We make rehabilitation equipment and sell it through medical dealers, who set it up, demonstrate it and repair it with ordinary hand tools. Clinics ask them for a mobile continuous passive motion machine for the elbow. After surgery or injury, it slowly bends and straightens the patient's arm for hours at a time while the patient relaxes.

The upper arm must be supported, the hand held, and the elbow kept on the machine's axis. Staff wheel the machine to a chair or bed and fit it to the next patient in a few minutes. A stiff or cramping joint must never be forced, even if the controller fails, and the arm must not drop when power is lost. The machine works indoors, and its frame and housing are wiped daily with disinfectant. IEC 60601-1 applies.

| Need | Target or limit |
|---|---|
| Volume | 500 a year |
| Powered elbow motion | at least 110° from straight |
| Speed | up to 3.5°/s |
| Torque at the elbow | 20 N m; never above 30 N m, controller failed or not |
| Load | 2.5 kg of forearm and hand at the grip; 5 kg for the whole arm |
| Elbow axis to grip | adjustable from 250 to 330 mm |
| Height of elbow axis | adjustable over 190 mm, centred about 900 mm above the floor |
| Tilt of the arm support | about both horizontal axes, 45° in all on each, in steps of 10° or finer |
| Base footprint, wheels in any position | 650 × 700 mm |
| Mass | 22 kg |
| Stability | stands on a 5° slope in the worst setting |
| Supply | 100 to 230 V mains, 60 W |
| Cost ex works | 1,600 euros |

# The design

## What the arm asks of the machine

A 2.5 kg forearm held 365 mm from the axis needs 25 N × 0.365 m = 9 N m. The rest of the 20 N m moves a stiff joint and the forearm frame. On the stand, half of the whole arm's 50 N hangs at the grip, up to 90 + 365 = 455 mm ahead of the column, which is 11.4 N m. The empty head adds an estimated 12 N m at its worst tilt. Tilting 20° forward carries the grip 527 mm out and the arm's other half 70 mm, 15 N m in all, so I size the tilt joints for 27 N m.

## One motor, and everything else by hand

Motors for height and tilt would be convenient, but each needs a drive, guards and wiring for a setting made once per patient. The cost limit rules them out. Only the elbow is driven.

Supply, controller and motor all sit in the head. A supply in the base would lower the centre of gravity, but it weighs only 150 g, and its lead would have to pass a telescope and two tilt joints. As built, no internal lead crosses a joint.

## A drive that cannot drop the arm

| Option | At the brief's limits | Result |
|---|---|---|
| Planetary gearmotor alone | 9 N m of arm drives it backward without power; needs a brake | loses |
| Linear actuator on a 60 mm crank | over 125° the lever shrinks to 46%: 24 / (0.06 × 0.46) = 870 N, with an open pinch point | loses |
| Stepper, 10:1 planetary, 50:1 worm | 4.1° lead angle locks itself | chosen |

- **Speed:** 3.5°/s through 500:1 is 292 rpm.
- **Torque:** at 32% efficiency, 20 N m needs 20 / (500 × 0.32) = 0.125 N m. The motor gives an estimated 0.19 N m at that speed.
- **Gears:** the bought worm set has 40 mm centres and is rated at 27 N m.
- **Bearings:** two 6002 bearings stand 50.5 mm apart. At 24 N m the hand can press on the grip with 24 / 0.225 = 107 N, far outside both bearings. With gear and frame, the nearer one then sees under 1.1 kN, against about 2.8 kN static capacity.

Worm friction pushes the output shaft sideways with 20 / (50 × 0.35) / 8.67 mm = 132 N. The throated wheel must stay over its worm, so case and lid each have a shoulder, and a selected shim sets the end play.

## Never forcing the joint

At standstill the motor has about 0.32 N m, enough for 51 N m at the elbow, so it cannot be its own limit. Stepper current says little about load, and a slip clutch would drop the arm.

I measure the worm's thrust instead. At 24 N m it is 24 / 0.0313 = 766 N. Two disc springs press worm and bearings on a 3 kN ring load cell with 1,110 N, so the cell reads both directions, from 344 to 1,876 N. The controller reverses at 20 N m. Separate comparators block the step pulses at 24 N m without it. On the way down the arm's own 9 N m adds to that, and a stiff elbow would feel 33 N m. There the limit must drop below 30 − 9 = 21 N m, less the frame's share.

Limit switches end the stroke at 0° and 125°. A pin in a curved slot stops the arm 4° beyond.

## Tilts that hold without strength

Plain friction discs would need 27 / (0.15 × 0.016) = 11.3 kN. On the 36.6 mm² of an M8 thread that is 307 MPa, above the yield of annealed 303. I use 72 face teeth, which lock by shape in 5° steps. They need 27 / (0.01625 × tan 66°) = 740 N, and 3 N m on the nut gives about 1.9 kN.

The nut is captive and backs off 1.4 mm. Disc springs then still press the teeth with about 465 N: 465 × 0.01625 × tan 66° = 17 N m, more than the empty head's 12. Two 8 mm pins in slots limit each tilt to 50°.

With an arm in the cradle the head pulls with up to 12 + 15 = 27 N m, which the springs don't hold, and a hand knob could be freed in passing. So each tilt has a cap nut for a 13 mm spanner, which is to come with the machine but isn't in the model yet. A sign over each nut tells staff to lift the arm out first.

## Height and base

A 25 mm tube slides in a 38 mm column, with acetal guides. The moving parts weigh about 110 N and a 90 N gas spring carries most of it, so one person lifts the head easily. Two screws clamp on milled tracks. A third screw keys the mast, because a head swung across the narrow base would tip sooner.

The base is 460 mm wide over its rails. With the casters trailing inward, the wheels still stand 180 mm from the middle. With all casters 30 mm further in, the machine would tip at an estimated 5.6°, too near the 5° it must stand. With pedals outward, 2 × (215 + 104) = 638 mm and 2 × (237 + 104) = 682 mm.

## Forearm frame and cradle

The forearm swings on one driven hub. Cross rod and bow carry the outer hub, which leaves the elbow free of a second housing. A 9 mm U frame slides 140 mm in two 14 mm tubes, and the ends of its knob flats are the stops. The grip turns on a bronze bush. The cradle slides 28 mm on a loop of 14 mm rod.

## Materials and processes at 500 a year

| Pieces | Material | Process | What it asks of the shape |
|---|---|---|---|
| Rails, deck, stiffeners | S235 | saw, laser, brake; powder coat | straight cuts, welds within reach |
| Column, mast, forearm frame, cradle | 304 stainless | saw, turn, mill, bend, laser; polish | one bend radius per rod; stands wiping |
| Knuckle discs | 304 stainless | turn, mill | teeth and pin features in one set-up |
| Gear case, lid, hubs, mount block | 6061-T6 | mill or turn | related bores cut in one set-up |
| Chassis | S235, zinc plated | laser, one bend | flat, with one flange |
| Output shaft, spacers | 303 stainless | turn; mill the shaft's key seats | plain diameters |
| Guides | acetal | turn | simple rings |
| Cover, tray | ABS V0 | injection moulding | draft, 2.5 mm walls, one slide |

Milling the case avoids a casting pattern at this volume. The housing is the exception: its sloped roof, bosses and key openings would cost too much by hand, so two moulds are justified.

**Bought:** casters, gas spring, knobs, cap nuts, their spanner, signs, gearmotor, worm set, bearings, load cell, coupling, potentiometer, switches, enclosed medical supply, fused inlet and stop button.

## Leads and electrical safety

Mains goes from the inlet straight to the enclosed supply, and earth goes to a stud on the chassis. Most signal leads run in clips. No two plugs on the main board are alike. One stop-button contact breaks the motor supply.

## Assembly and service

1. Weld and coat the base; fit the casters.
2. Weld the column; insert mast and gas spring; bolt it on over its rubber buffer.
3. Close the gear case with its selected shim, then set the worm preload on the cell's own reading.
4. Build the drive and electrics on the chassis; add tray, cover and tilt signs.
5. Join the head at the knuckles; add cradle and forearm frame.
6. Calibrate the angle; test both torque limits and the earth.

The cover lifts off after five screws, with the hub removed first. The stem at the mast's top lifts out with the gas spring, and the guides leave the unbolted column downward.

## Check against the brief

| Target | Verdict |
|---|---|
| 500 a year | about ten a week, which suits the chosen processes; their hours must still be worked out |
| 110° of motion | met, 125° |
| 3.5°/s | met by calculation, at 292 rpm |
| 20 N m, never above 30 | drive designed for 20, independent stop at 24; missed on the way down, at 33, until that limit is lowered; to be tested, and the cradle's share of the reaction with it (see below) |
| 2.5 kg and 5 kg loads | sized for; to be tested |
| Grip 250 to 330 mm | met, 225 to 365 mm |
| Height, 190 mm about 900 | met, 788 to 1,005 mm |
| Tilt 45°, steps of 10° | met, 50° in 5° steps on both axes |
| Footprint 650 × 700 mm | met, 638 × 682 mm |
| 22 kg | open: an estimated 21.2 kg; that leaves only 0.8 kg for errors in the estimate, so the machine must be weighed |
| 5° slope | estimated 7.3° or more at full height and reach: the centre of gravity lies below the elbow axis at 1,005 mm, so the casters' last 30 mm raise tan 5.6° by at least 30 / 1,005, to 0.128; to be tested |
| 100 to 230 V, 60 W | voltage met; at most 24 V × 1.7 A for the motor, about 50 W at the plug; to be tested |
| 1,600 euros | not costed, which must be done before release; served by one motor, hand settings, stock sections and a bought worm set |
| Arm held without power | the worm locks itself while its friction exceeds tan 4.1° = 0.07; to be tested |
| Elbow on the machine's axis | open: the cushion lies 62 mm below it, which suits only the strap's largest arm, 380 / (2π) = 60 mm; thinner arms need packing |
| Next patient in a few minutes | five settings, held by seven hand screws and nuts, and a strap; to be timed |
| Ordinary hand tools | hex keys, spanners and a screwdriver fit the screws; repairs to be tried |
| IEC 60601-1, daily disinfecting | to be tested |

**Weak spots; the first two stay open:**

- A stiff elbow pushes back through the upper arm. If the shoulder took none of the 24 N m, each cradle rod would carry 24 / 0.084 = 286 N, 142 mm out from the head. In 10 mm rods that alone would be up to about 410 MPa, above the yield of annealed 304. The 14 mm rods see 410 × (10 / 14)³ = 150 MPa. This path must still be tested before release.
- Tilts must be set with the cradle empty. With an arm in it, a freed nut lets the head ratchet down to its stop. Spanner and signs make that unlikely, not impossible. To hold the arm, the freed springs must be made stronger, with 740 N instead of 465. A spanner can also press a nut hard against the end of its travel. At 10 N m that pulls the 6.2 mm neck under the stud's head with about 1.9 × 10 / 3 = 6.3 kN, or 210 MPa, near the yield of annealed 303. If neck or locking compound gave way, the nut would no longer be captive, so the stud must be of a stronger steel, such as A4-80 with 600 MPa, and both must be tested with the spanner before release.
- The head does not swivel; staff turn the whole machine.
- The cradle has only 28 mm of sideways travel.
- The grip's yoke leans about 1° in its play.

design.py (build123d, millimetres) builds the pieces and their assembly, and ends with product, the parts list, where each made piece names the folder of its shop programs. Its other words: bodies: what moves as one, the first standing still; joins: how the copies of a body hold; joints: a tree, each at 0 in the pose drawn; after: joints that move first; holds_by: the pair that keeps a setting, or hand, or load; stops: copies that meet at the end of a range; couples: gears, screws, belts and cables; followers: pushed along until they touch; cables: drawn only; order: each copy with the way it comes from, and how far; show: about six seconds of the product at work; comes_out: pulls right out; carries: the load of its use; yearly: how many are made in a year; spec: the ratings, loads, sizes and flows of such a product; turn: leaves its place by turning; drives: what moves each axis; tools: tool points with their payload. Part 1 of 4:

FILE: design.py
"""Elbow continuous passive motion machine: one driven axis on a wheeled, telescopic stand."""

from collections import namedtuple
from functools import cache
from math import acos, asin, atan2, cos, degrees, hypot, pi, radians, sin, sqrt, tan

from build123d import *


PITCH = {2: 0.4, 3: 0.5, 4: 0.7, 5: 0.8, 6: 1, 8: 1.25, 10: 1.5}  # ISO metric coarse
LEAD_IN = 0.5
PIN_PRESS = 0.02  # holes for dowels and for a pressed bearing ring are this much under size
UP, DOWN, RIGHT, LEFT, BACK, FRONT = (0, 0, 1), (0, 0, -1), (1, 0, 0), (-1, 0, 0), (0, 1, 0), (0, -1, 0)
SIDES = (-1, 1)

# A hole from a point along a way. depth is that of the full diameter; thread is the tapped depth of a metric hole of size d.
Bore = namedtuple("Bore", "at way d depth thread sink ream flat", defaults=(0, 0, False, False))


# ---------------------------------------------------------------- drawing helpers

def polar(r, angle):
    return r * cos(radians(angle)), r * sin(radians(angle))


def corners(points, closed=True):
    """Expands corners (x, y), (x, y, chamfer) and (x, y, 0, radius) into (point, centre of the arc that ends there or None)."""
    out = []
    for k, (x, y, *edge) in enumerate(points):
        here = Vector(x, y)
        if not any(edge) or not closed and k in (0, len(points) - 1):
            out.append(((x, y), None))
            continue
        a, b = ((Vector(*p[:2]) - here).normalized() for p in (points[k - 1], points[(k + 1) % len(points)]))
        half = acos(a.dot(b)) / 2
        run = edge[0] or edge[1] / tan(half)
        centre = None if edge[0] else tuple(here + (a + b).normalized() * (edge[1] / sin(half)))[:2]
        out += [(tuple(here + a * run)[:2], None), (tuple(here + b * run)[:2], centre)]
    return out


def outline(points, plane=Plane.XY):
    """A sketch through corners."""
    path = corners(points)
    with BuildSketch(plane) as sketch:
        with BuildLine():
            for (a, _), (b, centre) in zip(path[-1:] + path, path):
                if centre:
                    a, b, centre = Vector(a), Vector(b), Vector(centre)
                    ThreePointArc(a, centre + (a + b - centre * 2).normalized() * (a - centre).length, b)
                elif hypot(a[0] - b[0], a[1] - b[1]) > 1e-6:
                    Line(a, b)
        make_face()
    return sketch.sketch


def by_radius(profile):
    return [(d / 2, *rest) for d, *rest in profile]


def turned(profile):
    """Revolves a half section of corners (diameter, z, ...) about Z."""
    revolve(outline(by_radius(profile), Plane.XZ), Axis.Z)


def ring(outer, inner, z0, z1, edge=0):
    """Half section of a ring, or of a rod if inner is 0."""
    return [(inner, z0, edge * bool(inner)), (outer, z0, edge), (outer, z1, edge), (inner, z1, edge * bool(inner))]


def panel(width, length, radius=0, x=0, y=0):
    return [(x + a * width / 2, y + b * length / 2, 0, radius) for a, b in ((-1, -1), (1, -1), (1, 1), (-1, 1))]


def arc_slot(r, middle, sweep_angle, width, plane=Plane.XY):
    with BuildSketch(plane) as sketch:
        SlotArc(Edge.make_circle(r, start_angle=middle - sweep_angle / 2, end_angle=middle + sweep_angle / 2), width)
    return sketch.sketch


def grid(x, y, x0=0, y0=0):
    return [(x0 + a * x, y0 + b * y) for a in SIDES for b in SIDES]


def core(size):
    """Tap drill."""
    return round(size - PITCH[size] + 1e-6, 1)


def tapped(at, way, size, thread, through=0):
    """A tapped hole, drilled two pitches past its thread; through is the thickness of a wall that it passes."""
    thread = through + 2 * PITCH[size] if through else thread
    return Bore(at, way, size, thread + 2 * PITCH[size], thread)


def drill(holes):
    """Cuts holes with their threads, countersinks and drill points."""
    cutters = []
    for h in holes:
        d = core(h.d) if h.thread else h.d
        mouth = [(h.sink, 0), (h.d, (h.sink - h.d) / 2)] if h.sink else [(h.d, 0)]
        thread = [(h.d, h.thread), (d, h.thread)] if h.thread else []
        tip = 0 if h.flat else d / 2 / tan(radians(59))
        section = Wire.make_polygon([(across / 2, 0, z) for across, z in ((0, 0), *mouth, *thread, (d, h.depth), (0, h.depth + tip))])
        cutters.append(Plane(h.at, z_dir=h.way) * Solid.revolve(Face(section), 360, Axis.Z))
    add(cutters, mode=Mode.SUBTRACT)


def strip(path, thickness):
    """The section of sheet that is bent along a centre line of corners (x, z, inner radius)."""
    def side(way):
        out = []
        for k, (x, z, *radius) in enumerate(path):
            here = Vector(x, z)
            a = (here - Vector(*path[k - 1][:2])).normalized() if k else None
            b = (Vector(*path[k + 1][:2]) - here).normalized() if k < len(path) - 1 else a
            a = b if a is None else a
            at = here + Vector(-a.Y - b.Y, a.X + b.X) * (way * thickness / 2 / (1 + a.dot(b)))
            out.append((at.X, at.Y, 0, radius[0] + thickness * (a.cross(b).Z * way < 0)) if radius else (at.X, at.Y))
        return out
    return side(1) + side(-1)[::-1]


def bent_sheet(path, thickness, width):
    """Sheet bent in the XZ plane, centred on Y."""
    extrude(outline(strip(path, thickness), Plane.XZ), width / 2, both=True)


def bent_rod(points, d, radius):
    """Rod bent in the XY plane."""
    with BuildLine() as path:
        FilletPolyline(*points, radius=radius)
    with BuildSketch(Plane(points[0], z_dir=Vector(points[1]) - Vector(points[0]))) as section:
        Circle(d / 2)
    sweep(section.sketch, path.line)


def taper(x, y, z0, z1, d0, d1):
    """A drafted post along Z."""
    return Solid.make_cone(d0 / 2, d1 / 2, z1 - z0, Plane((x, y, z0)))


def drafted(low, high, z0, z1, x=0, y=0):
    """A drafted block between two rectangles (width, length, radius)."""
    return Solid.make_loft([outline(panel(*size, x, y), Plane.XY.offset(z)).wire() for size, z in ((low, z0), (high, z1))], ruled=True)


def facing(at, z, x=None):
    """A place whose Z axis points along z."""
    return Plane(at, x_dir=x, z_dir=z).location


# ---------------------------------------------------------------- base

RAIL_W, RAIL_H, RAIL_CORNER, RAIL_L = 30, 50, 2, 540
RAIL_X, RAIL_BOTTOM = 215, 106
RAIL_WALL, BASE_SHEET = 2.5, 1.9
CASTER_Y, CASTER_TURN, CASTER_TRAIL = 237, -30, 35
WHEEL_D, WHEEL_W, WHEEL_HUB_D = 75, 24, 47
NUT_D, NUT_L, NUT_RIM_D, NUT_RIM, CASTER_THREAD = 16, 14, 22, 1.5, 10
DECK_TOP, DECK_L, DECK_DEPTH = 142, 272, 24
DECK_W = 2 * RAIL_X - RAIL_W
TUNNEL_W, TUNNEL_H = 104, 12
DOUBLER_L, DOUBLER_T = 150, 7.94
FLANGE_CIRCLE = 60
FLANGE_SCREWS = [polar(FLANGE_CIRCLE / 2, 45 + 90 * k) for k in range(4)]
CLEARANCE = {2: 2.4, 3: 3.4, 4: 4.5, 5: 5.5, 6: 6.6, 8: 9}
SPRING_STUD, SPRING_STUD_L, SPRING_NUT_ROOM = 6, 9, 20  # the gas spring's ends

RAIL_HOLES = [Bore((0, s * CASTER_Y, -RAIL_H / 2), UP, NUT_D, RAIL_WALL + 1) for s in SIDES]


def make_rail():
    with BuildPart() as p:
        with BuildSketch(Plane.XZ):
            RectangleRounded(RAIL_W, RAIL_H, RAIL_CORNER)
            Rectangle(RAIL_W - 2 * RAIL_WALL, RAIL_H - 2 * RAIL_WALL, mode=Mode.SUBTRACT)
        extrude(amount=RAIL_L / 2, both=True)
        drill(RAIL_HOLES)
    return p.part


RAIL_CAP = panel(RAIL_W, RAIL_H, RAIL_CORNER)


def make_rail_cap():
    with BuildPart() as p:
        extrude(outline(RAIL_CAP), BASE_SHEET)
    return p.part


CASTER_NUT = [(CASTER_THREAD, -NUT_RIM), (NUT_RIM_D, -NUT_RIM), (NUT_RIM_D, 0), (NUT_D - 0.2, 0), (NUT_D - 0.2, NUT_L, LEAD_IN), (CASTER_THREAD, NUT_L)]


def make_caster_nut():
    with BuildPart() as p:
        turned(CASTER_NUT)
    return p.part


DECK_EDGE = (DECK_L - BASE_SHEET) / 2
DECK_PATH = [(-DECK_EDGE, -DECK_DEPTH), (-DECK_EDGE, -BASE_SHEET / 2, BASE_SHEET), (DECK_EDGE, -BASE_SHEET / 2, BASE_SHEET), (DECK_EDGE, -DECK_DEPTH)]
DECK_HOLES = [Bore((0, 0, 0), DOWN, CLEARANCE[SPRING_STUD], BASE_SHEET), *(Bore((x, y, 0), DOWN, CLEARANCE[8], BASE_SHEET) for x, y in FLANGE_SCREWS)]


def make_deck():
    """X runs along the rails."""
    with BuildPart() as p:
        bent_sheet(DECK_PATH, BASE_SHEET, DECK_W)
        with Locations((0, 0, TUNNEL_H / 2 - DECK_DEPTH)):
            Box(DECK_L, TUNNEL_W, TUNNEL_H, mode=Mode.SUBTRACT)
        drill(DECK_HOLES)
    return p.part


STIFFENER_L = DECK_L - 4 * BASE_SHEET
STIFFENER_PATH = [((TUNNEL_W + BASE_SHEET) / 2, -BASE_SHEET), ((TUNNEL_W + BASE_SHEET) / 2, BASE_SHEET / 2 - DECK_DEPTH, BASE_SHEET), (DECK_W / 2, BASE_SHEET / 2 - DECK_DEPTH)]


def make_deck_stiffener():
    with BuildPart() as p:
        bent_sheet(STIFFENER_PATH, BASE_SHEET, STIFFENER_L)
    return p.part


DOUBLER = panel(TUNNEL_W, DOUBLER_L, 3)
DOUBLER_HOLES = [Bore((0, 0, 0), UP, SPRING_NUT_ROOM, DOUBLER_T), *(Bore((x, y, 0), UP, CLEARANCE[8], DOUBLER_T) for x, y in FLANGE_SCREWS)]


def make_deck_doubler():
    with BuildPart() as p:
        extrude(outline(DOUBLER), DOUBLER_T)
        drill(DOUBLER_HOLES)
    return p.part


# The caster stands on the floor under its stem and trails toward -Y.
CASTER_TOP, FORK_TOP, FORK_D, FORK_W, FORK_SHEET, AXLE_D = RAIL_BOTTOM - NUT_RIM, 96, 54, 38, 2.5, 8
AXLE = Plane((0, -CASTER_TRAIL, WHEEL_D / 2), z_dir=RIGHT)
LANCE_Y, LANCE_W, LANCE_L, LANCE_CUT = -68, 18, 11, 2  # the tab that holds the brake's spring
BEAD_Y, BEAD_W, BEAD_L, BEAD_H = -52, 24, 5, 1
PEDAL_W, PEDAL_NECK_W, PEDAL_NECK_Y, PEDAL_NECK_L = 28, 16, -85.5, 4


def make_caster_stem():
    with BuildPart() as p:
        turned([(0, FORK_TOP - 4), (20, FORK_TOP - 4), (20, FORK_TOP + 0.1), (50, FORK_TOP + 0.1), (50, CASTER_TOP - 3, 0, 3), (30, CASTER_TOP - 3), (30, CASTER_TOP),
                (CASTER_THREAD, CASTER_TOP), (CASTER_THREAD, CASTER_TOP + 15, 0.6), (0, CASTER_TOP + 15)])
    return p.part


def make_caster_fork():
    """Pressed fork with its axle, brake housing and pedal."""
    with BuildPart() as p:
        with BuildSketch(Plane.XY.offset(WHEEL_D / 2 - 10)) as crown:
            Circle(FORK_D / 2)
            with Locations((0, -42)):
                Rectangle(FORK_W, 84)
            fillet(crown.vertices().filter_by(lambda v: -30 < v.Y < -10), 8)
        extrude(amount=FORK_TOP - WHEEL_D / 2 + 10)
        fillet(p.edges().group_by(Axis.Z)[-1].filter_by(lambda e: e.center().Y > -83), 3)
        with BuildSketch(Plane.XY.offset(WHEEL_D / 2 - 10)):
            Circle(FORK_D / 2 - FORK_SHEET)
            with Locations((0, -45)):
                Rectangle(FORK_W - 2 * FORK_SHEET, 90)
        extrude(amount=FORK_TOP - WHEEL_D / 2 + 10 - FORK_SHEET, mode=Mode.SUBTRACT)
        side = [(30, 100), (-85, 100), (-82, 85), (-CASTER_TRAIL - 11, 78, 0, 6), (-CASTER_TRAIL - 8, 17, 0, 9), (10, 64), (30, 84)]
        extrude(outline(side, Plane.YZ), FORK_D, both=True, mode=Mode.INTERSECT)
        with BuildSketch(Plane.XY.offset(FORK_TOP)):
            with Locations((0, LANCE_Y)):
                Rectangle(LANCE_W, LANCE_L)
            with Locations((0, LANCE_Y - LANCE_CUT)):
                Rectangle(LANCE_W - 2 * LANCE_CUT, LANCE_L, mode=Mode.SUBTRACT)
        extrude(amount=-FORK_SHEET, mode=Mode.SUBTRACT)
        extrude(outline(panel(BEAD_W, BEAD_L, BEAD_L / 2, 0, BEAD_Y), Plane.XY.offset(FORK_TOP)), BEAD_H, taper=45)
        extrude(outline([(-70, 92), (-84, 92), (-103, 87), (-102, 84), (-84, 88.5), (-70, 88.5)], Plane.YZ), PEDAL_W / 2, both=True)
        for s in SIDES:
            neck = panel(PEDAL_W - PEDAL_NECK_W, PEDAL_NECK_L, 1, s * PEDAL_W / 2, PEDAL_NECK_Y)
            extrude(outline(neck, Plane.XY.offset(92)), -8, mode=Mode.SUBTRACT)
        extrude(outline([(-75, 90), (-75, 94), (-81, 94), (-81, 90)], Plane.YZ), 10, both=True)
        with Locations(AXLE):
            Cylinder(AXLE_D / 2, FORK_W)
        for s in SIDES:
            with BuildSketch(AXLE.offset(s * FORK_W / 2)):
                RegularPolygon(7, 6)
            extrude(amount=s * 4)
        drill([Bore((0, 0, FORK_TOP), DOWN, 20.1, 5, flat=True)])
    return p.part


def make_caster_wheel():
    half = WHEEL_W / 2
    with BuildPart() as p:
        turned([(AXLE_D + 0.1, -16.4), (16, -16.4), (18, -7), (40, -7), (42, -half), (WHEEL_HUB_D, -half), (WHEEL_HUB_D, half), (42, half), (40, 7), (18, 7), (16, 16.4), (AXLE_D + 0.1, 16.4)])
    return p.part


def make_caster_tyre():
    with BuildPart() as p:
        turned([(WHEEL_HUB_D, -WHEEL_W / 2), (WHEEL_D, -WHEEL_W / 2, 0, 8), (WHEEL_D, WHEEL_W / 2, 0, 8), (WHEEL_HUB_D, WHEEL_W / 2)])
    return p.part


# ---------------------------------------------------------------- column and knuckles

FLANGE_D, FLANGE_T, FLANGE_SOCKET, FLANGE_SEAM = 84, 14, 10, 1.5
OUTER_D, OUTER_WALL = 38, 1.5
OUTER_BORE = OUTER_D - 2 * OUTER_WALL
COLLAR_D, COLLAR_L, COLLAR_Z, COLLAR_SOCKET, CLAMP_RISE = 45, 50, 448, 15, 27
OUTER_Z = DECK_TOP + FLANGE_T - FLANGE_SOCKET
OUTER_L = COLLAR_Z + COLLAR_SOCKET - OUTER_Z
INNER_D, INNER_WALL, INNER_L, INNER_TOP = 25, 3, 373, 557
INNER_BORE = INNER_D - 2 * INNER_WALL
LINER_D, LINER_L = 29, 32
# The guide bush's pins are pressed in flush with the tube's bore, and so lie well under the bush's sliding face
GUIDE_L, GUIDE_PIN, GUIDE_PIN_L, GUIDE_PIN_RISE = 80, 5, 6, 20
# A gas spring of 90 to 115 N carries the 110 N of mast and head, and a rubber buffer ends their way down
SPRING_D, SPRING_L, SPRING_ROD, SPRING_ROD_L, SPRING_STROKE = 18, 345, 8, 330, 300
BUFFER_D, BUFFER_BORE, BUFFER_H = 32, 20, 24
# Knob and lever end in dog points, which clamp on the floors of two tracks
DOG_D, DOG_L, TRACK_W, TRACK_DEPTH, TRACK_OVER = 5.5, 3, 5.6, 1.5, 1
TRACK_R = INNER_D / 2 - TRACK_DEPTH
# A locked set screw at the collar's back runs in a third track, and keys the mast at every height, so that the head always lies along the rails.
# The machine is turned on its casters
MAST_KEY_L, MAST_KEY_DOG, KEY_TRACK_DEPTH, MAST_KEY_PLAY = 12, 4, 2, 0.2
KEY_TRACK_R = INNER_D / 2 - KEY_TRACK_DEPTH
RING_D, RING_T, RING_PRESS = 24.5, 1.7, 0.1
KNUCKLE_D, KNUCKLE_W, KNUCKLE_GAP = 40, 22, 0.4
LOWER_KNUCKLE_Z, LINK_L = 581, 66
UPPER_KNUCKLE_Z = LOWER_KNUCKLE_Z + LINK_L
STEM_D, STEM_L = 20, 52
# The mast's stem slips into the inner tube up to its shoulder, and two screws at the back hold and clock it. With these and the nut under the deck off,
# it lifts out with the gas spring; with knob, lever and key out too, tube, guide bush and liner leave the unbolted column downward
MAST_STEM_L, STEM_SHOULDER_D, STEM_SLIP, STEM_SCREW, STEM_SCREW_DROPS = 62, 22, 0.04, 5, (8, 19)
# Pointed Hirth teeth set each tilt in steps of 5 degrees; they are 1.1 deep, and the discs turn on a greased pilot
SERRATIONS, SERRATION_V, SERRATION_D, SERRATION_BREAK, SERRATION_FLOOR, RUN_OUT_D, RELEASE = 72, 60, (30, 35), 0.12, 1, 38.4, 1.2
PILOT_D, PILOT_L, PILOT_PLAY, PILOT_LEAD_IN = 11, 9.2, 0.06, 0.3
# The tilt nut is captive: the head of its stud meets the floor of a well after 1.4 mm. Four disc springs in series then still press the teeth together
# with 465 N, a detent of 17 N m against the 12 of the head at its worst tilt; the head so stays put, and is clicked on by hand
NUT_TRAVEL, STUD_L, STUD_HEAD_D, STUD_HEAD_L, STUD_SLOT, STUD_WELL_D, STUD_WELL_FLOOR = 1.4, 30, 9.6, 3, 1.587, 10, 4.6
DETENT_SPRINGS, DETENT_T, DETENT_FREE, DETENT_WELL_D, DETENT_WELL = 4, 0.7, 1.6, 25.4, 3.5  # DIN 2093 C 25
DETENT_FITTED, DETENT_FLOOR = DETENT_WELL / DETENT_SPRINGS, KNUCKLE_W / 2 - DETENT_WELL
TILT_WASHER_D, TILT_WASHER_T = 28, 3
# The top spring rises out of its well when the nut is freed; a spigot under the washer keeps it centred
TILT_WASHER_BORE, TILT_SPIGOT_D, TILT_SPIGOT_L = 8.2, 12, 1.3
# Two pins in curved slots end each tilt, sooner on the side that carries the arm outward; with the teeth lifted they still reach 3.3 into their slots,
# and bend with 115 MPa under head and rated arm. At full height and reach, with 5 kg of arm and the casters trailing inward,
# the machine so stands on a slope of 5 degrees (IEC 60601-1, 9.4.2)
TILT_SWEEP, TILT_ENDS = 50, (20, 10)  # lower knuckle: the forearm down; upper knuckle: the cradle down
TILT_PIN, TILT_PIN_L, TILT_PIN_R, TILT_PIN_SEAT, TILT_SLOT, TILT_SLOT_FLOOR, TILT_PIN_ANGLES = 8, 14, 10.6, 7.5, 8.2, 6, (90, 270)
LEVER_D, LEVER_THREAD, LEVER_L, LEVER_PIN_Z, LEVER_PIN, LEVER_SLOT = 13, 14, 32.5, 24.5, 4, 3.2
HANDLE_L, HANDLE_W, HANDLE_T, HANDLE_DROOP = 35, 10, 3.04, 40
HEAD_PLATE_W, HEAD_PLATE_L, HEAD_PLATE_T = 70, 44, 6.35
HEAD_PLATE_SCREWS = grid(26, 13)
INNER_Z, CLAMP_Z = INNER_TOP - INNER_L, COLLAR_Z + CLAMP_RISE
LIFT = (DECK_TOP + BUFFER_H - INNER_Z, COLLAR_Z + COLLAR_SOCKET - INNER_Z - GUIDE_L)

FLANGE = [(OUTER_BORE, 0, LEAD_IN), (FLANGE_D, 0, LEAD_IN), (FLANGE_D, FLANGE_T, 0, 6), (OUTER_D + 0.2, FLANGE_T, FLANGE_SEAM), (OUTER_D + 0.2, FLANGE_T - FLANGE_SOCKET), (OUTER_BORE, FLANGE_T - FLANGE_SOCKET)]
FLANGE_HOLES = [Bore((x, y, 0), UP, 8, 12.5, 10.5, flat=True) for x, y in FLANGE_SCREWS]


def make_column_flange():
    with BuildPart() as p:
        turned(FLANGE)
        drill(FLANGE_HOLES)
    return p.part


def radial(angle, r, z):
    """The point and the inward way of a cross hole."""
    return (*polar(r, angle), z), (*polar(-1, angle), 0)


def make_outer_tube():
    with BuildPart() as p:
        turned(ring(OUTER_D, OUTER_BORE, 0, OUTER_L))
    return p.part


COLLAR = [(OUTER_D + 0.1, 0, LEAD_IN), (COLLAR_D, 0, 1.5), (COLLAR_D, COLLAR_L, 1.5), (INNER_D + 0.6, COLLAR_L, LEAD_IN), (INNER_D + 0.6, COLLAR_SOCKET + LINER_L),
          (LINER_D, COLLAR_SOCKET + LINER_L), (LINER_D, COLLAR_SOCKET, LEAD_IN), (OUTER_D + 0.1, COLLAR_SOCKET)]
COLLAR_ANGLES = (0, 90, 180)  # lever, key, knob
COLLAR_HOLES = [tapped(*radial(a, COLLAR_D / 2, CLAMP_RISE), 8, 0, through=8) for a in COLLAR_ANGLES]


def make_collar():
    with BuildPart() as p:
        turned(COLLAR)
        drill(COLLAR_HOLES)
    return p.part


LINER = ring(LINER_D + 0.08, INNER_D + 0.2, 0, LINER_L, LEAD_IN)
LINER_HOLES = [Bore(*radial(a, LINER_D / 2 + 0.1, CLAMP_RISE - COLLAR_SOCKET), CLEARANCE[8], 5) for a in COLLAR_ANGLES]


def make_liner():
    with BuildPart() as p:
        turned(LINER)
        drill(LINER_HOLES)
    return p.part


STEM_SHOULDER = LOWER_KNUCKLE_Z - INNER_TOP
INNER_HOLES = [Bore((0, 0, INNER_L), DOWN, STEM_D, MAST_STEM_L - STEM_SHOULDER + 4, sink=STEM_D + 0.6, ream=True),
               Bore(*radial(0, INNER_D / 2, GUIDE_PIN_RISE), GUIDE_PIN - PIN_PRESS, INNER_D + 1, ream=True),
               *(Bore(*radial(90, INNER_D / 2, INNER_L - drop), STEM_SCREW + 0.3, INNER_WALL + 1) for drop in STEM_SCREW_DROPS)]
TRACK = panel(TRACK_W, LIFT[1] - LIFT[0] + TRACK_W + 2 * TRACK_OVER, TRACK_W / 2, 0, CLAMP_Z - INNER_Z - sum(LIFT) / 2)


def make_inner_tube():
    with BuildPart() as p:
        turned(ring(INNER_D, INNER_BORE, 0, INNER_L))
        drill(INNER_HOLES)
        for s in SIDES:
            extrude(outline(TRACK, Plane.YZ.offset(s * TRACK_R)), s * TRACK_W, mode=Mode.SUBTRACT)
        extrude(outline(TRACK, Plane.XZ.offset(-KEY_TRACK_R)), -TRACK_W, mode=Mode.SUBTRACT)
    return p.part


GUIDE_D = OUTER_BORE - 0.3
GUIDE = ring(GUIDE_D, INNER_D + 0.1, 0, GUIDE_L, 0.8)
GUIDE_HOLES = [Bore(*radial(0, GUIDE_D / 2, GUIDE_PIN_RISE), GUIDE_PIN + 0.1, GUIDE_D + 1)]


def make_guide_bush():
    with BuildPart() as p:
        turned(GUIDE)
        drill(GUIDE_HOLES)
    return p.part


def make_buffer():
    with BuildPart() as p:
        turned(ring(BUFFER_D, BUFFER_BORE, 0, BUFFER_H))
    return p.part


def make_spring_cylinder():
    """The gas spring hangs rod down from its stud's shoulder at z = 0."""
    bore = SPRING_ROD + 0.1
    with BuildPart() as p:
        turned([(0, SPRING_STUD_L), (SPRING_STUD, SPRING_STUD_L, 0.6), (SPRING_STUD, 0), (SPRING_D, 0, 0, 2), (SPRING_D, -SPRING_L, 0, 2), (bore, -SPRING_L), (bore, -10), (0, -10)])
    return p.part


def make_spring_rod():
    with BuildPart() as p:
        turned([(0, -SPRING_STUD_L), (SPRING_STUD, -SPRING_STUD_L, 0.6), (SPRING_STUD, 0), (SPRING_ROD, 0), (SPRING_ROD, SPRING_ROD_L), (0, SPRING_ROD_L)])
    return p.part


TOP_RING = ring(RING_D, STEM_SHOULDER_D - RING_PRESS, 0, RING_T)


def make_top_ring():
    with BuildPart() as p:
        turned(TOP_RING)
    return p.part


RELIEF_D, RELIEF = 6.2, 2.5  # behind an M8 thread
LEVER_SCREW = [(0, 0), (DOG_D, 0, 0.2), (DOG_D, DOG_L), (8, DOG_L, 0.9), (8, LEVER_THREAD - RELIEF), (RELIEF_D, LEVER_THREAD - RELIEF), (RELIEF_D, LEVER_THREAD),
               (LEVER_D, LEVER_THREAD, LEAD_IN), (LEVER_D, LEVER_L, 0, 3), (0, LEVER_L)]
LEVER_SLOT_Z = LEVER_PIN_Z - HANDLE_W / 2 - 0.2
LEVER_HOLES = [Bore(*radial(90, LEVER_D / 2, LEVER_PIN_Z), LEVER_PIN - PIN_PRESS, LEVER_D + 1, ream=True)]


def make_lever_screw():
    with BuildPart() as p:
        turned(LEVER_SCREW)
        with Locations((0, 0, LEVER_SLOT_Z)):
            Box(LEVER_D + 2, LEVER_SLOT, LEVER_L, align=(Align.CENTER, Align.CENTER, Align.MIN), mode=Mode.SUBTRACT)
        drill(LEVER_HOLES)
    return p.part


HANDLE = panel(HANDLE_L + HANDLE_W, HANDLE_W, HANDLE_W / 2, HANDLE_L / 2)
HANDLE_HOLES = [Bore((0, 0, HANDLE_T), DOWN, LEVER_PIN - PIN_PRESS, HANDLE_T + 1, ream=True)]


def make_lever_handle():
    with BuildPart() as p:
        extrude(outline(HANDLE), HANDLE_T)
        drill(HANDLE_HOLES)
    return p.part


def serration_root(r):
    return r * tan(pi / 2 / SERRATIONS) / tan(radians(SERRATION_V / 2))


def serration_crest(d):
    return serration_root(d / 2) - SERRATION_BREAK


def disc(middle):
    """Half section of a knuckle disc, from the corners of its middle outward; the teeth mesh at z = 0."""
    inner, outer = SERRATION_D
    return [*middle, (inner, SERRATION_FLOOR), (inner, -serration_crest(inner)), (outer, -serration_crest(outer)), (outer, SERRATION_FLOOR),
            (RUN_OUT_D, SERRATION_FLOOR), (RUN_OUT_D, KNUCKLE_GAP / 2), (KNUCKLE_D, KNUCKLE_GAP / 2), (KNUCKLE_D, KNUCKLE_W / 2, 0.3)]


PLAIN_DISC = disc([(DETENT_WELL_D, KNUCKLE_W / 2, 0.2), (DETENT_WELL_D, DETENT_FLOOR), (PILOT_D, DETENT_FLOOR), (PILOT_D, SERRATION_FLOOR, PILOT_LEAD_IN)])
TAPPED_DISC = disc([(STUD_WELL_D, KNUCKLE_W / 2), (STUD_WELL_D, STUD_WELL_FLOOR), (8, STUD_WELL_FLOOR), (8, -PILOT_L),
                    (PILOT_D - PILOT_PLAY, -PILOT_L, LEAD_IN), (PILOT_D - PILOT_PLAY, SERRATION_FLOOR)])
SERRATION_ANGLES = [(k + 0.25) * 360 / SERRATIONS for k in range(SERRATIONS)]
TILT_PIN_HOLES = [Bore((*polar(TILT_PIN_R, a), SERRATION_FLOOR), UP, TILT_PIN - PIN_PRESS, TILT_PIN_SEAT + 0.5, ream=True, flat=True) for a in TILT_PIN_ANGLES]


def serrate():
    """Radial V teeth."""
    def vee(r):
        top = serration_crest(r * 2) + SERRATION_BREAK / 2
        half = (serration_root(r) + top) * tan(radians(SERRATION_V / 2))
        return Wire.make_polygon([(r, 0, serration_root(r)), *((r, s * half, -top) for s in SIDES)])
    groove = Solid.make_loft([vee(SERRATION_D[0] / 2 - 0.3), vee(SERRATION_D[1] / 2 + 0.3)], ruled=True)
    add([groove.rotate(Axis.Z, a) for a in SERRATION_ANGLES], mode=Mode.SUBTRACT)


def tilt_slots():
    return [arc_slot(TILT_PIN_R, start + TILT_SWEEP / 2, TILT_SWEEP, TILT_SLOT) for start in TILT_PIN_ANGLES]


def make_plain_disc():
    with BuildPart() as p:
        turned(PLAIN_DISC)
        serrate()
        for slot in tilt_slots():
            extrude(slot, TILT_SLOT_FLOOR, dir=UP, mode=Mode.SUBTRACT)
    return p.part


def make_tapped_disc():
    with BuildPart() as p:
        turned(TAPPED_DISC)
        serrate()
        drill(TILT_PIN_HOLES)
    return p.part


# With the stud's head on its floor, the nut is run on until a feeler of its travel just passes under the washer, and locked with high-strength compound
TILT_STUD = [(0, -STUD_L), (8, -STUD_L, 0.9), (8, -RELIEF), (RELIEF_D, -RELIEF), (RELIEF_D, 0), (STUD_HEAD_D, 0), (STUD_HEAD_D, STUD_HEAD_L, 0.3), (0, STUD_HEAD_L)]


def make_tilt_stud():
    with BuildPart() as p:
        turned(TILT_STUD)
        with Locations((0, 0, STUD_HEAD_L)):
            Box(STUD_WELL_D, STUD_SLOT, STUD_HEAD_L, mode=Mode.SUBTRACT)
    return p.part


TILT_WASHER = [(TILT_WASHER_BORE, -TILT_SPIGOT_L), (TILT_SPIGOT_D, -TILT_SPIGOT_L), (TILT_SPIGOT_D, 0), (TILT_WASHER_D, 0), (TILT_WASHER_D, TILT_WASHER_T, 1), (TILT_WASHER_BORE, TILT_WASHER_T)]


def make_tilt_washer():
    """It squeezes the detent springs into their well, and then clamps the disc."""
    with BuildPart() as p:
        turned(TILT_WASHER)
    return p.part


SADDLE_RELIEF = 0.4
SADDLE_START = sqrt((KNUCKLE_D / 2) ** 2 - (STEM_D / 2) ** 2) - 0.3


def saddle(z, way):
    """Seats a stem on the disc that lies toward way, and clears the other one."""
    with Locations(Plane((0, 0, z), z_dir=way)):
        Cylinder(KNUCKLE_D / 2, KNUCKLE_W + 2, mode=Mode.SUBTRACT)
    with Locations(Plane((0, 0, z), z_dir=way).offset(KNUCKLE_GAP / 2)):
        Cylinder(KNUCKLE_D / 2 + SADDLE_RELIEF, KNUCKLE_W, align=(Align.CENTER, Align.CENTER, Align.MAX), mode=Mode.SUBTRACT)


MAST_STEM = [(0, SADDLE_START), (STEM_D, SADDLE_START), (STEM_D, STEM_SHOULDER - RING_T), (STEM_SHOULDER_D, STEM_SHOULDER - RING_T), (STEM_SHOULDER_D, STEM_SHOULDER, 0.2),
             (STEM_D - STEM_SLIP, STEM_SHOULDER), (STEM_D - STEM_SLIP, MAST_STEM_L, 0.8), (0, MAST_STEM_L)]
STEM_BORE = tapped((0, 0, MAST_STEM_L), DOWN, SPRING_STUD, SPRING_STUD_L + 2)  # for the gas spring
STEM_HOLES = [tapped(*radial(270, STEM_D / 2, STEM_SHOULDER + drop), STEM_SCREW, 11) for drop in STEM_SCREW_DROPS]


def make_mast_stem():
    with BuildPart() as p:
        turned(MAST_STEM)
        drill([STEM_BORE, *STEM_HOLES])
        saddle(0, RIGHT)
    return p.part


def make_knuckle_stem():
    with BuildPart() as p:
        turned(ring(STEM_D, 0, SADDLE_START, STEM_L))
        saddle(0, RIGHT)
    return p.part


def make_knuckle_link():
    with BuildPart() as p:
        turned(ring(STEM_D, 0, SADDLE_START, LINK_L - SADDLE_START))
        saddle(0, LEFT)
        saddle(LINK_L, FRONT)
    return p.part


HEAD_PLATE = panel(HEAD_PLATE_W, HEAD_PLATE_L, 3)
HEAD_PLATE_HOLES = [Bore((0, 0, 0), UP, STEM_D + 0.2, HEAD_PLATE_T), *(Bore((x, y, 0), UP, CLEARANCE[6], HEAD_PLATE_T) for x, y in HEAD_PLATE_SCREWS)]


def make_head_plate():
    with BuildPart() as p:
        extrude(outline(HEAD_PLATE), HEAD_PLATE_T)
        drill(HEAD_PLATE_HOLES)
    return p.part


KNOB_D, KNOB_NECK, KNOB_HEAD, KNOB_LOBES = 36, 8, 9.5, 5
COLUMN_KNOB, SMALL_KNOB = (8, 14, DOG_L), (6, 8)  # thread, length of the stud and of its dog point
# The tilts have cap nuts for a spanner, so that none is freed in passing: flats, height of the hexagon, dome, height, depth of the thread
TILT_NUT_AF, TILT_NUT_HEX, TILT_NUT_DOME, TILT_NUT_H, TILT_NUT_BORE = 13, 6.5, 12.5, 15, 11


def make_star_knob(size, length, dog=0):
    tip = [(DOG_D, -length, 0.2), (DOG_D, dog - length)] if dog else []
    stud = [*tip, (size, dog - length, 0.6), (size, 0)]
    with BuildPart() as p:
        with BuildSketch(Plane.XY.offset(KNOB_NECK)) as star:
            Circle(KNOB_D / 2)
            with PolarLocations(25, KNOB_LOBES, 180 / KNOB_LOBES):
                Circle(13, mode=Mode.SUBTRACT)
            fillet(star.vertices(), 1)
        extrude(amount=KNOB_HEAD)
        fillet(p.edges().filter_by(Plane.XY), 0.6)
        turned([(0, -length), *stud, (size + 6, 0), (size + 7, KNOB_NECK), (0, KNOB_NECK)])
    return p.part


def make_tilt_nut():
    with BuildPart() as p:
        with BuildSketch():
            RegularPolygon(TILT_NUT_AF / 2, 6, major_radius=False)
        extrude(amount=TILT_NUT_HEX)
        turned([(0, 0), (TILT_NUT_DOME, 0), (TILT_NUT_DOME, TILT_NUT_H, 0, 6), (0, TILT_NUT_H)])
        drill([Bore((0, 0, 0), UP, 8, TILT_NUT_BORE, flat=True)])
    return p.part


# ---------------------------------------------------------------- housing; origin on the column, at the seam

WALL = 2.5
HALF_WIDTH = 92
SIDE_DRAFT = 2
NOSE_Y, NOSE_CORNER_Y, NOSE_EDGE = -190, -159, 2
NOSE_LEAN = [(-6, -0.4), (6, 0.7), (22, 5), (40, 13.5), (70, 33)]  # height, set-back
SLOPE = 14.5  # of the keypad
SLOPE_START = (-8, 88)  # y, z where the straight slope begins
SLOPE_LENGTH = 75
BROW_RADIUS, BACK_RADIUS = 2400, 56
SEAM_RUN = 230  # where the roof's back comes down to the seam
# Across the roof, along its run from the slope's start: half width of the flat, inset and drop of the crease,
# inset and drop of the ledge's root, drop of the shoulder, share of each side that the blends take.
ROOF = [(-215, 44, 14, 18, 12, 27, 37, 0.15), (-165, 46, 12, 14, 10, 23, 32, 0.15), (-130, 48, 12, 12, 9, 21, 27, 0.18),
        (-90, 52, 11, 9, 7, 17, 23, 0.2), (-45, 56, 10, 7, 5, 14, 20, 0.25), (5, 61, 9, 5, 3, 12, 18, 0.35),
        (60, 62, 9, 3, 2, 9, 18, 0.45), (110, 62, 11, 2, 3, 8, 19, 0.45), (260, 62, 11, 2, 3, 8, 19, 0.45)]
TRAY_DEPTH = 30
TRAY_TAPER = (6, 16, 2)  # of the sides, the chin and the back
TRAY_EDGE = 5
SEAM_GROOVE = 0.7
FLANK = [(-160, -3), (-10, 44, 0, 300), (100, 38, 0, 25), (110, -3)]  # y, z of the arched panel on each side wall
FLANK_DRAFT, FLANK_PROUD = 0.7, 0.15  # it leans less than the wall, and so stands out more toward its top
CHIN_W, CHIN_L, CHIN_Y, CHIN_DEPTH = 36, 6, -181, 1.6  # the shallow recess in the tray's chin
LIP_HEIGHT, LIP_INSET, LIP_PLAY = 2.5, 1.35, 0.15
BOSS_D, BOSS_BORE, BOSS_FACE = 65, 59, 100  # the raised ring round the drive hub
WIPER_D, WIPER_BORE, WIPER_T, WIPER_SEAT = 42, 26, 2, 91.5
SPIGOT_HOLE = 30
KEYPAD_W, KEYPAD_L, KEYPAD_T, KEYPAD_RUN = 112, 66, 0.2, 38
KEY_PITCH = (36, 19)
KEYS = [(a * KEY_PITCH[0], b * KEY_PITCH[1]) for a in (-1, 0, 1) for b in (-1, 0, 1) if (a, b) != (0, -1)]
DISPLAY_AT, DISPLAY_WINDOW, LAMP_AT = (0, -KEY_PITCH[1]), (26, 14), (-48, 27)
KEY_HOLE, LAMP_HOLE = 16.5, 4
KEY_BOARD_DROP = 7.9  # below the roof
KEY_BOARD_SCREWS = grid(48, 10)
STOP_X, STOP_RUN, STOP_HOLE = -33, -131, 16.27  # 41/64 inch drill, for a 16 mm stop button
COVER_SCREWS = [(-68, -112, 22), (68, -112, 22), (-72, 18, 62), (72, 18, 62), (-58, 114, 62)]  # x, y, height of the joint
INSERT_HOLE, INSERT_L, INSERT_BOSS = 5.6, 8.1, 10.4  # M4 heat-set insert, 6.3 over its knurls
TRAY_SCREWS, TRAY_SEAT = [(-68, -80), (66, -80), (-20, 112), (70, 48)], 1.5
VENTS, VENT_W, VENT_L = [(6 * k, -160) for k in range(-4, 5)], 2.5, 9  # for the buzzer and for air
SOCKET_AT, SOCKET_HOLE = (65, -141), 16.4


# ---------------------------------------------------------------- head: chassis and drive; origin on the column, at the seam

SEAM_Z = 766
ELBOW_Y, ELBOW_Z, ELBOW_RANGE, ELBOW_POSE = 90, 40, 125, 32
MOUNT_W, MOUNT_L, MOUNT_BOTTOM = 90, 104, -66
LOOP_Y, LOOP_Z, LOOP_SPAN, LOOP_START, LOOP_END = -7, -57, 84, -30, 237
LOOP_D, LOOP_HOLE, LOOP_BEND, ROD_BEND = 14, 14.2, 14, 10
CHASSIS_Z, CHASSIS_T, CHASSIS_BEND = -26.2, 4.76, 6
FLOOR = CHASSIS_Z + CHASSIS_T
CHASSIS_SCREWS = grid(20, 32, -15, LOOP_Y)
LOOP_SCREW, LOOP_THREAD = 5, 13  # draws each rod end to the floor of its hole
INLET_X, INLET_Y, INLET_TOP, INLET_W, INLET_H, INLET_EARS = -84.5, 70, 31, 48, 28, 29  # IEC 60320 C14 module
INLET_FLANGE_W, INLET_FLANGE_TOP = 68, 38
SUPPLY_AT, SUPPLY_SCREWS = (-38, -44), grid(22.2, 34.9)  # 2 x 3 inch, in a closed case
BOARD_AT, BOARD_W, BOARD_L, BOARD_T, BOARD_SCREWS = (-4, -121), 104, 58, 1.6, grid(47, 24)
KEY_BOARD_W, KEY_BOARD_L = 108, 62
STANDOFF_D, STANDOFF_L = 4.2, 14
STANDOFFS = [(cx + x, cy + y) for (cx, cy), spots in ((SUPPLY_AT, SUPPLY_SCREWS), (BOARD_AT, BOARD_SCREWS)) for x, y in spots]
EARTH_AT = (-52, 20)
# Windows and pockets keep the head light
CHASSIS_WINDOWS = [panel(76, 38, 6, *BOARD_AT), panel(40, 36, 6, 32, -70), panel(38, 36, 6, -18, 85)]
MOUNT_POCKETS, MOUNT_POCKET_DEPTH = [(-15, LOOP_Y, 50), *((27, LOOP_Y + 29 * k, 25) for k in (-1, 0, 1))], 20  # x, y, diameter

# Worm gear: a bought, lapped set at 40 mm centres; single start, ground; 50 throated teeth, so that they bear along lines (240 MPa at 20 N m).
# It locks itself, runs in 15 g of synthetic worm gear grease, and gives 500:1 with the 10:1 planetary head
MODULE, TEETH, PRESSURE_ANGLE, HELIX, BACKLASH = 1.25, 50, 20, 4.13, 0.08
WHEEL_PITCH_D = MODULE * TEETH / cos(radians(HELIX))
WORM_PITCH_D = 2 * ELBOW_Z - WHEEL_PITCH_D
WORM_LEAD = round(pi * MODULE / cos(radians(HELIX)), 3)
WORM_X, WORM_HALF, WORM_SHOULDER, WORM_NECK, WORM_STUB, WORM_END = 34, 13, 22, 14, 8, 56
GEAR_D, GEAR_W, GEAR_HUB_D, GEAR_HUB_L, GEAR_WEB, GEAR_RIM_D = 66.5, 14, 28, 30, 8, 52
OUTPUT_BEARING, WORM_BEARING = (15, 32, 9), (10, 26, 8)  # 6002-2RS and 7000 B-2RS: bore, outside, width
CASE_X, CASE_FACE, CASE_HALF, CASE_TOP = 10, 57, 38, 42
POCKET_D, POCKET_END = 68, 44
LID_X, LID_BOTTOM, LID_SPIGOT = -11, -44, 3
NEAR_BEARING_X, FAR_BEARING_X, SPACER_D, SPACER_T = 45, -5.5, 20, 3
# The shoulders of case and lid each stop the output shaft one way, and keep the wheel's throat over the worm. The DIN 988 shim behind
# the far bearing's outer ring takes up the stack's tolerances: its thickness is picked for the shaft's end play
OUTPUT_SHIM_BORE, OUTPUT_SHIM_T, END_PLAY = 22, 0.3, 0.05
LID_SHOULDER_X = FAR_BEARING_X - END_PLAY - OUTPUT_SHIM_T
SHAFT_D, SHAFT_SLIP, SHAFT_START, SHAFT_END = OUTPUT_BEARING[0], 0.03, -29.5, 87
KEY_W, KEY_DEPTH, KEYWAY_TO, LONG_KEY, SHORT_KEY = 5, 3, 9.8, 28, 16  # DIN 6885, 5 x 5
KEY_SEAT_W = KEY_W - PIN_PRESS  # P9
KEY_SEATS = [(-20, SHORT_KEY), (27, LONG_KEY), (72, LONG_KEY)]  # middle, length
LID_SCREWS, LID_DOWEL = [(s * y, z) for y, z in ((21, 36), (31, -30)) for s in SIDES], (31, -40)
CASE_SCREWS = grid(17, 16, WORM_X, ELBOW_Y)
THRUST_SCREW, THRUST_T, CELL_D, CELL_T, CELL_RIM = 19, 4.76, 28, 8, 0.5
# Two disc springs in series press the worm and its bearings on the load cell with 1110 N, 45% more than the 766 N of thrust at 24 N m, so that the cell
# reads both ways. A screw plug takes up the stack's tolerances: it is turned in until the cell shows that force (75 N to 30 degrees), and locked with compound.
# The bearings slide in their bore; 20 K of warming change the reading by 0.4 N m
DISC_SPRING_D, DISC_SPRING_BORE, DISC_SPRING_T, DISC_SPRING_FREE, DISC_SPRING_FITTED = 25, 12.2, 1, 1.8, 1.35  # DIN 2093
PLUG_D, PLUG_PITCH, PLUG_L, PLUG_THREAD, PLUG_HEX = 27, 1, 6, 6.5, 8.1  # for an 8 mm key
SHIM_BORE, SHIM_T, BEARING_SLIDE = 19, 0.5, 0.02  # the DIN 988 shim keeps the springs off the inner ring
CELL_SLOT = (4, 6, 25)  # width, depth and top of the way for the load cell's lead
MOTOR_Y, MOTOR_PLATE_T, MOTOR_PLATE_W, MOTOR_FEET = 11, 7.94, 46, 18
MOTOR_PILOT, MOTOR_SCREWS = 25, [polar(35 / 2, 45 + 90 * k) for k in range(4)]  # face of the 42 mm planetary head
COUPLING_Y, COUPLING_D, COUPLING_L = 20, 20, 25
CAM_X, CAM_T, CAM_L, CAM_D, CAM_HUB_D, CAM_LIFT, CAM_DWELL, CAM_RAMP = -11.5, 7, 18, 50, 28, 1.2, 23.8, 4
STOP_R, STOP_PIN, STOP_SLOT, STOP_DEPTH, OVERRUN = 20, 6, 7, 4, 4
LOBE_LEAD = 180 - ELBOW_RANGE / 2  # of the cam's lobe and pin on the forearm
SWITCH_SCREWS = [(s * 4.75, 37.3) for s in SIDES]  # subminiature switch
LIMITS = {"EXTEND_OK": 1, "FLEX_OK": -1}  # the lines in the order of the plug's pairs: the upper switch opens at full extension, the lower one at full flexion
PILLAR_Y, PILLAR_L, SENSOR_T, SENSOR_SET_X, SENSOR_SHAFT, SENSOR_BUSH = 32, 25, 1.52, -25, 6, 10

MOUNT = panel(MOUNT_W, MOUNT_L, 0, 0, LOOP_Y)
MOUNT_HOLES = [*(Bore((MOUNT_W / 2, LOOP_Y + s * LOOP_SPAN / 2, LOOP_Z), LEFT, LOOP_HOLE, MOUNT_W / 2 - LOOP_START, sink=LOOP_HOLE + 1, flat=True) for s in SIDES),
               *(tapped((x, y, CHASSIS_Z), DOWN, 6, 14) for x, y in CHASSIS_SCREWS),
               *(tapped((x, y, MOUNT_BOTTOM), UP, 6, 12) for x, y in HEAD_PLATE_SCREWS),
               *(Bore((-MOUNT_W / 2, LOOP_Y + s * LOOP_SPAN / 2, LOOP_Z), RIGHT, CLEARANCE[LOOP_SCREW], MOUNT_W / 2 + LOOP_START + 1) for s in SIDES),
               *(Bore((x, y, CHASSIS_Z), DOWN, d, MOUNT_POCKET_DEPTH, flat=True) for x, y, d in MOUNT_POCKETS)]


def make_mount_block():
    with BuildPart() as p:
        extrude(outline(MOUNT, Plane.XY.offset(MOUNT_BOTTOM)), CHASSIS_Z - MOUNT_BOTTOM)
        drill(MOUNT_HOLES)
    return p.part


SIGN_W, SIGN_H, SIGN_T, SIGN_Z = 60, 28, 0.2, -48
SIGN = panel(SIGN_W, SIGN_H, 2)


def make_tilt_sign():
    """One sticks on the mount block over each tilt nut, and faces the same way."""
    with BuildPart() as p:
        extrude(outline(SIGN), SIGN_T)
    return p.part


INLET_ROOT = INLET_X + CHASSIS_T + CHASSIS_BEND + 6
INLET_PATH = [(INLET_X + CHASSIS_T / 2, INLET_FLANGE_TOP), (INLET_X + CHASSIS_T / 2, CHASSIS_Z + CHASSIS_T / 2, CHASSIS_BEND), (INLET_ROOT, CHASSIS_Z + CHASSIS_T / 2)]
INLET_Z = INLET_TOP - INLET_H / 2

CHASSIS = [(INLET_ROOT, INLET_Y - INLET_FLANGE_W / 2), *((x, y, 0, 3) for x, y in (
    (-62, INLET_Y - INLET_FLANGE_W / 2), (-62, 8), (-78, 8), (-78, -100), (-59, -100), (-59, -153), (51, -153), (51, -100), (78, -100), (78, 8), (62, 8), (62, 28), (78, 28))),
    (78, 124, 0, 12), (-46, 124, 0, 3), (-46, INLET_Y + INLET_FLANGE_W / 2, 0, 3), (INLET_ROOT, INLET_Y + INLET_FLANGE_W / 2)]
CHASSIS_CUT_HOLES = [Bore((x, y, CHASSIS_Z), UP, CLEARANCE[6], CHASSIS_T) for x, y in CHASSIS_SCREWS]
CHASSIS_HOLES = [*(Bore((x, y, CHASSIS_Z), UP, STANDOFF_D, CHASSIS_T + 1) for x, y in STANDOFFS),
                 Bore((*EARTH_AT, CHASSIS_Z), UP, 4, CHASSIS_T + 1),
                 *(Bore((x, y, CHASSIS_Z), UP, CLEARANCE[5], CHASSIS_T + 1, sink=11.3) for x, y in CASE_SCREWS),
                 *(tapped((x, y, CHASSIS_Z), UP, 4, 0, through=CHASSIS_T) for x, y in TRAY_SCREWS),
                 *(Bore((WORM_X + s * MOTOR_FEET, MOTOR_Y + MOTOR_PLATE_T / 2, CHASSIS_Z), UP, CLEARANCE[3], CHASSIS_T + 1, sink=6.8) for s in SIDES),
                 *(tapped((INLET_X, INLET_Y + s * INLET_EARS, INLET_Z), RIGHT, 3, 0, through=CHASSIS_T) for s in SIDES)]


def make_chassis():
    with BuildPart() as p:
        extrude(outline(CHASSIS, Plane.XY.offset(CHASSIS_Z)), CHASSIS_T)
        extrude(outline(strip(INLET_PATH, CHASSIS_T), Plane.XZ.offset(-INLET_Y)), INLET_FLANGE_W / 2, both=True)
        with Locations((INLET_X, INLET_Y, INLET_Z)):
            Box(4 * CHASSIS_T, INLET_W, INLET_H, mode=Mode.SUBTRACT)
        for window in CHASSIS_WINDOWS:
            extrude(outline(window, Plane.XY.offset(CHASSIS_Z)), CHASSIS_T, mode=Mode.SUBTRACT)
        drill(CHASSIS_CUT_HOLES + CHASSIS_HOLES)
    return p.part


def case_outline(bottom):
    """Seen along the elbow axis, about it."""
    return [(-CASE_HALF, bottom), (CASE_HALF, bottom), (CASE_HALF, 18, 0, 10), (26, CASE_TOP, 0, 6), (-26, CASE_TOP, 0, 6), (-CASE_HALF, 18, 0, 10)]


# Gear case and lid have their origin where the elbow axis crosses the head's middle.
CASE_BOTTOM, WORM_Z = FLOOR - ELBOW_Z, -ELBOW_Z
WORM_SEAT = WORM_SHOULDER + WORM_BEARING[2]
WORM_FLOOR = WORM_SEAT + SHIM_T + 2 * DISC_SPRING_FITTED
CASE = case_outline(CASE_BOTTOM)
CASE_BORES = [Bore((CASE_X, 0, 0), RIGHT, POCKET_D, POCKET_END - CASE_X, sink=POCKET_D + 1, flat=True),
              Bore((POCKET_END, 0, 0), RIGHT, OUTPUT_BEARING[1] - PIN_PRESS, NEAR_BEARING_X + OUTPUT_BEARING[2] - POCKET_END, sink=OUTPUT_BEARING[1] + 1, flat=True),
              Bore((POCKET_END, 0, 0), RIGHT, 25, CASE_FACE - POCKET_END + 1, flat=True),
              Bore((WORM_X, -CASE_HALF, WORM_Z), BACK, CELL_D + 0.1, CELL_T - CELL_RIM + 0.2, sink=CELL_D + 1, flat=True),
              Bore((WORM_X, -CASE_HALF, WORM_Z), BACK, WORM_BEARING[1] + BEARING_SLIDE, 2 * CASE_HALF + 1, flat=True),
              Bore((WORM_X, CASE_HALF, WORM_Z), FRONT, PLUG_D, PLUG_THREAD, sink=PLUG_D + 0.4, flat=True)]
CASE_HOLES = [*(tapped((CASE_X, y, z), RIGHT, 4, 10) for y, z in LID_SCREWS),
              Bore((CASE_X, *LID_DOWEL), RIGHT, 3 - PIN_PRESS, 6, ream=True),
              *(tapped((x, y - ELBOW_Y, CASE_BOTTOM), UP, 5, 10.5) for x, y in CASE_SCREWS),
              *(tapped((WORM_X + s * THRUST_SCREW, -CASE_HALF, WORM_Z), BACK, 4, 9) for s in SIDES)]


def make_gear_case():
    width, depth, top = CELL_SLOT
    with BuildPart() as p:
        extrude(outline(CASE, Plane.YZ.offset(CASE_X)), CASE_FACE - CASE_X)
        drill(CASE_BORES + CASE_HOLES)
        extrude(outline(panel(width, top, width / 2, WORM_X, WORM_Z + top / 2), Plane.XZ.offset(CASE_HALF)), -depth, mode=Mode.SUBTRACT)
    return p.part


LID = case_outline(LID_BOTTOM)
LID_SPIGOT_D = POCKET_D - 0.04
STOP_SWEEP = ELBOW_RANGE + 2 * (OVERRUN - degrees((STOP_SLOT - STOP_PIN) / 2 / STOP_R))
LID_BORES = [Bore((CASE_X + LID_SPIGOT, 0, 0), LEFT, OUTPUT_BEARING[1], CASE_X + LID_SPIGOT - LID_SHOULDER_X, sink=OUTPUT_BEARING[1] + 1, flat=True),
             Bore((CASE_X + LID_SPIGOT, 0, 0), LEFT, 25, CASE_X + LID_SPIGOT - LID_X + 1, flat=True)]
LID_COUNTERBORE = 4.4
LID_HOLES = [*(Bore((LID_X, y, z), RIGHT, CLEARANCE[4], CASE_X - LID_X + 1) for y, z in LID_SCREWS),
             *(Bore((LID_X, y, z), RIGHT, 7.5, LID_COUNTERBORE, flat=True) for y, z in LID_SCREWS),
             Bore((CASE_X, *LID_DOWEL), LEFT, 3.1, 6),
             *(tapped((LID_X, s * PILLAR_Y, 0), RIGHT, 3, 7) for s in SIDES),
             *(tapped((LID_X, y, s * z), RIGHT, 2, 6.5) for y, z in SWITCH_SCREWS for s in SIDES)]


def stop_slot():
    return arc_slot(STOP_R, 180, STOP_SWEEP, STOP_SLOT, Plane.YZ.offset(LID_X))


def make_gear_lid():
    with BuildPart() as p:
        extrude(outline(LID, Plane.YZ.offset(LID_X)), CASE_X - LID_X)
        spigot = [(CASE_X, 0), (CASE_X, LID_SPIGOT_D / 2), (CASE_X + LID_SPIGOT, LID_SPIGOT_D / 2, LEAD_IN), (CASE_X + LID_SPIGOT, 0)]
        revolve(outline(spigot), Axis.X)
        extrude(stop_slot(), STOP_DEPTH, mode=Mode.SUBTRACT)
        drill(LID_BORES + LID_HOLES)
    return p.part


WORM_D, WORM_ROOT_D = WORM_PITCH_D + 2 * MODULE, WORM_PITCH_D - 2.5 * MODULE
WORM_GAP = WORM_LEAD / 2 + BACKLASH - 2.5 * MODULE * tan(radians(PRESSURE_ANGLE))
WORM_BLANK = [(0, -WORM_END), (WORM_STUB, -WORM_END, LEAD_IN), (WORM_STUB, -WORM_SEAT - 2), (WORM_BEARING[0], -WORM_SEAT - 2, LEAD_IN), (WORM_BEARING[0], -WORM_SHOULDER), (WORM_NECK, -WORM_SHOULDER),
              (WORM_NECK, -WORM_HALF - 1.5), (WORM_D, -WORM_HALF + 1.5), (WORM_D, WORM_HALF - 1.5), (WORM_NECK, WORM_HALF + 1.5), (WORM_NECK, WORM_SHOULDER),
              (WORM_BEARING[0] - BEARING_SLIDE, WORM_SHOULDER), (WORM_BEARING[0] - BEARING_SLIDE, WORM_SEAT, LEAD_IN), (0, WORM_SEAT)]


def make_worm():
    """Right-handed; a gap lies on +X at z = 0."""
    rise = WORM_D / 2 + 0.3 - WORM_ROOT_D / 2
    mouth = WORM_GAP / 2 + rise * tan(radians(PRESSURE_ANGLE))
    gap = [(WORM_ROOT_D / 2, -WORM_GAP / 2), (WORM_ROOT_D / 2 + rise, -mouth), (WORM_ROOT_D / 2 + rise, mouth), (WORM_ROOT_D / 2, WORM_GAP / 2)]
    turn = Solid.sweep(outline(gap, Plane.XZ).face(), Edge.make_helix(WORM_LEAD, WORM_LEAD, WORM_PITCH_D / 2), is_frenet=True)
    with BuildPart() as p:
        revolve(Rot(0, 0, 50) * outline(by_radius(WORM_BLANK), Plane.XZ), Axis.Z)
        for k in range(-5, 5):
            add(Pos(0, 0, k * WORM_LEAD) * turn, mode=Mode.SUBTRACT)
    return p.part


# Pieces on the output shaft lie along Z, with the forearm toward +Y and the keys toward -Y; z is the head's x.
GEAR_END = NEAR_BEARING_X - SPACER_T
GEAR_X = GEAR_END - GEAR_HUB_L
WHEEL_RIM = [(GEAR_HUB_D, GEAR_WEB / 2), (GEAR_RIM_D, GEAR_WEB / 2), (GEAR_RIM_D + 2, GEAR_W / 2), (GEAR_D, GEAR_W / 2)]
WHEEL_BLANK = [(SHAFT_D, GEAR_X, LEAD_IN), (GEAR_HUB_D, GEAR_X, LEAD_IN), *((d, WORM_X - z) for d, z in WHEEL_RIM),
               *((d, WORM_X + z) for d, z in WHEEL_RIM[::-1]), (GEAR_HUB_D, GEAR_END, LEAD_IN), (SHAFT_D, GEAR_END, LEAD_IN)]
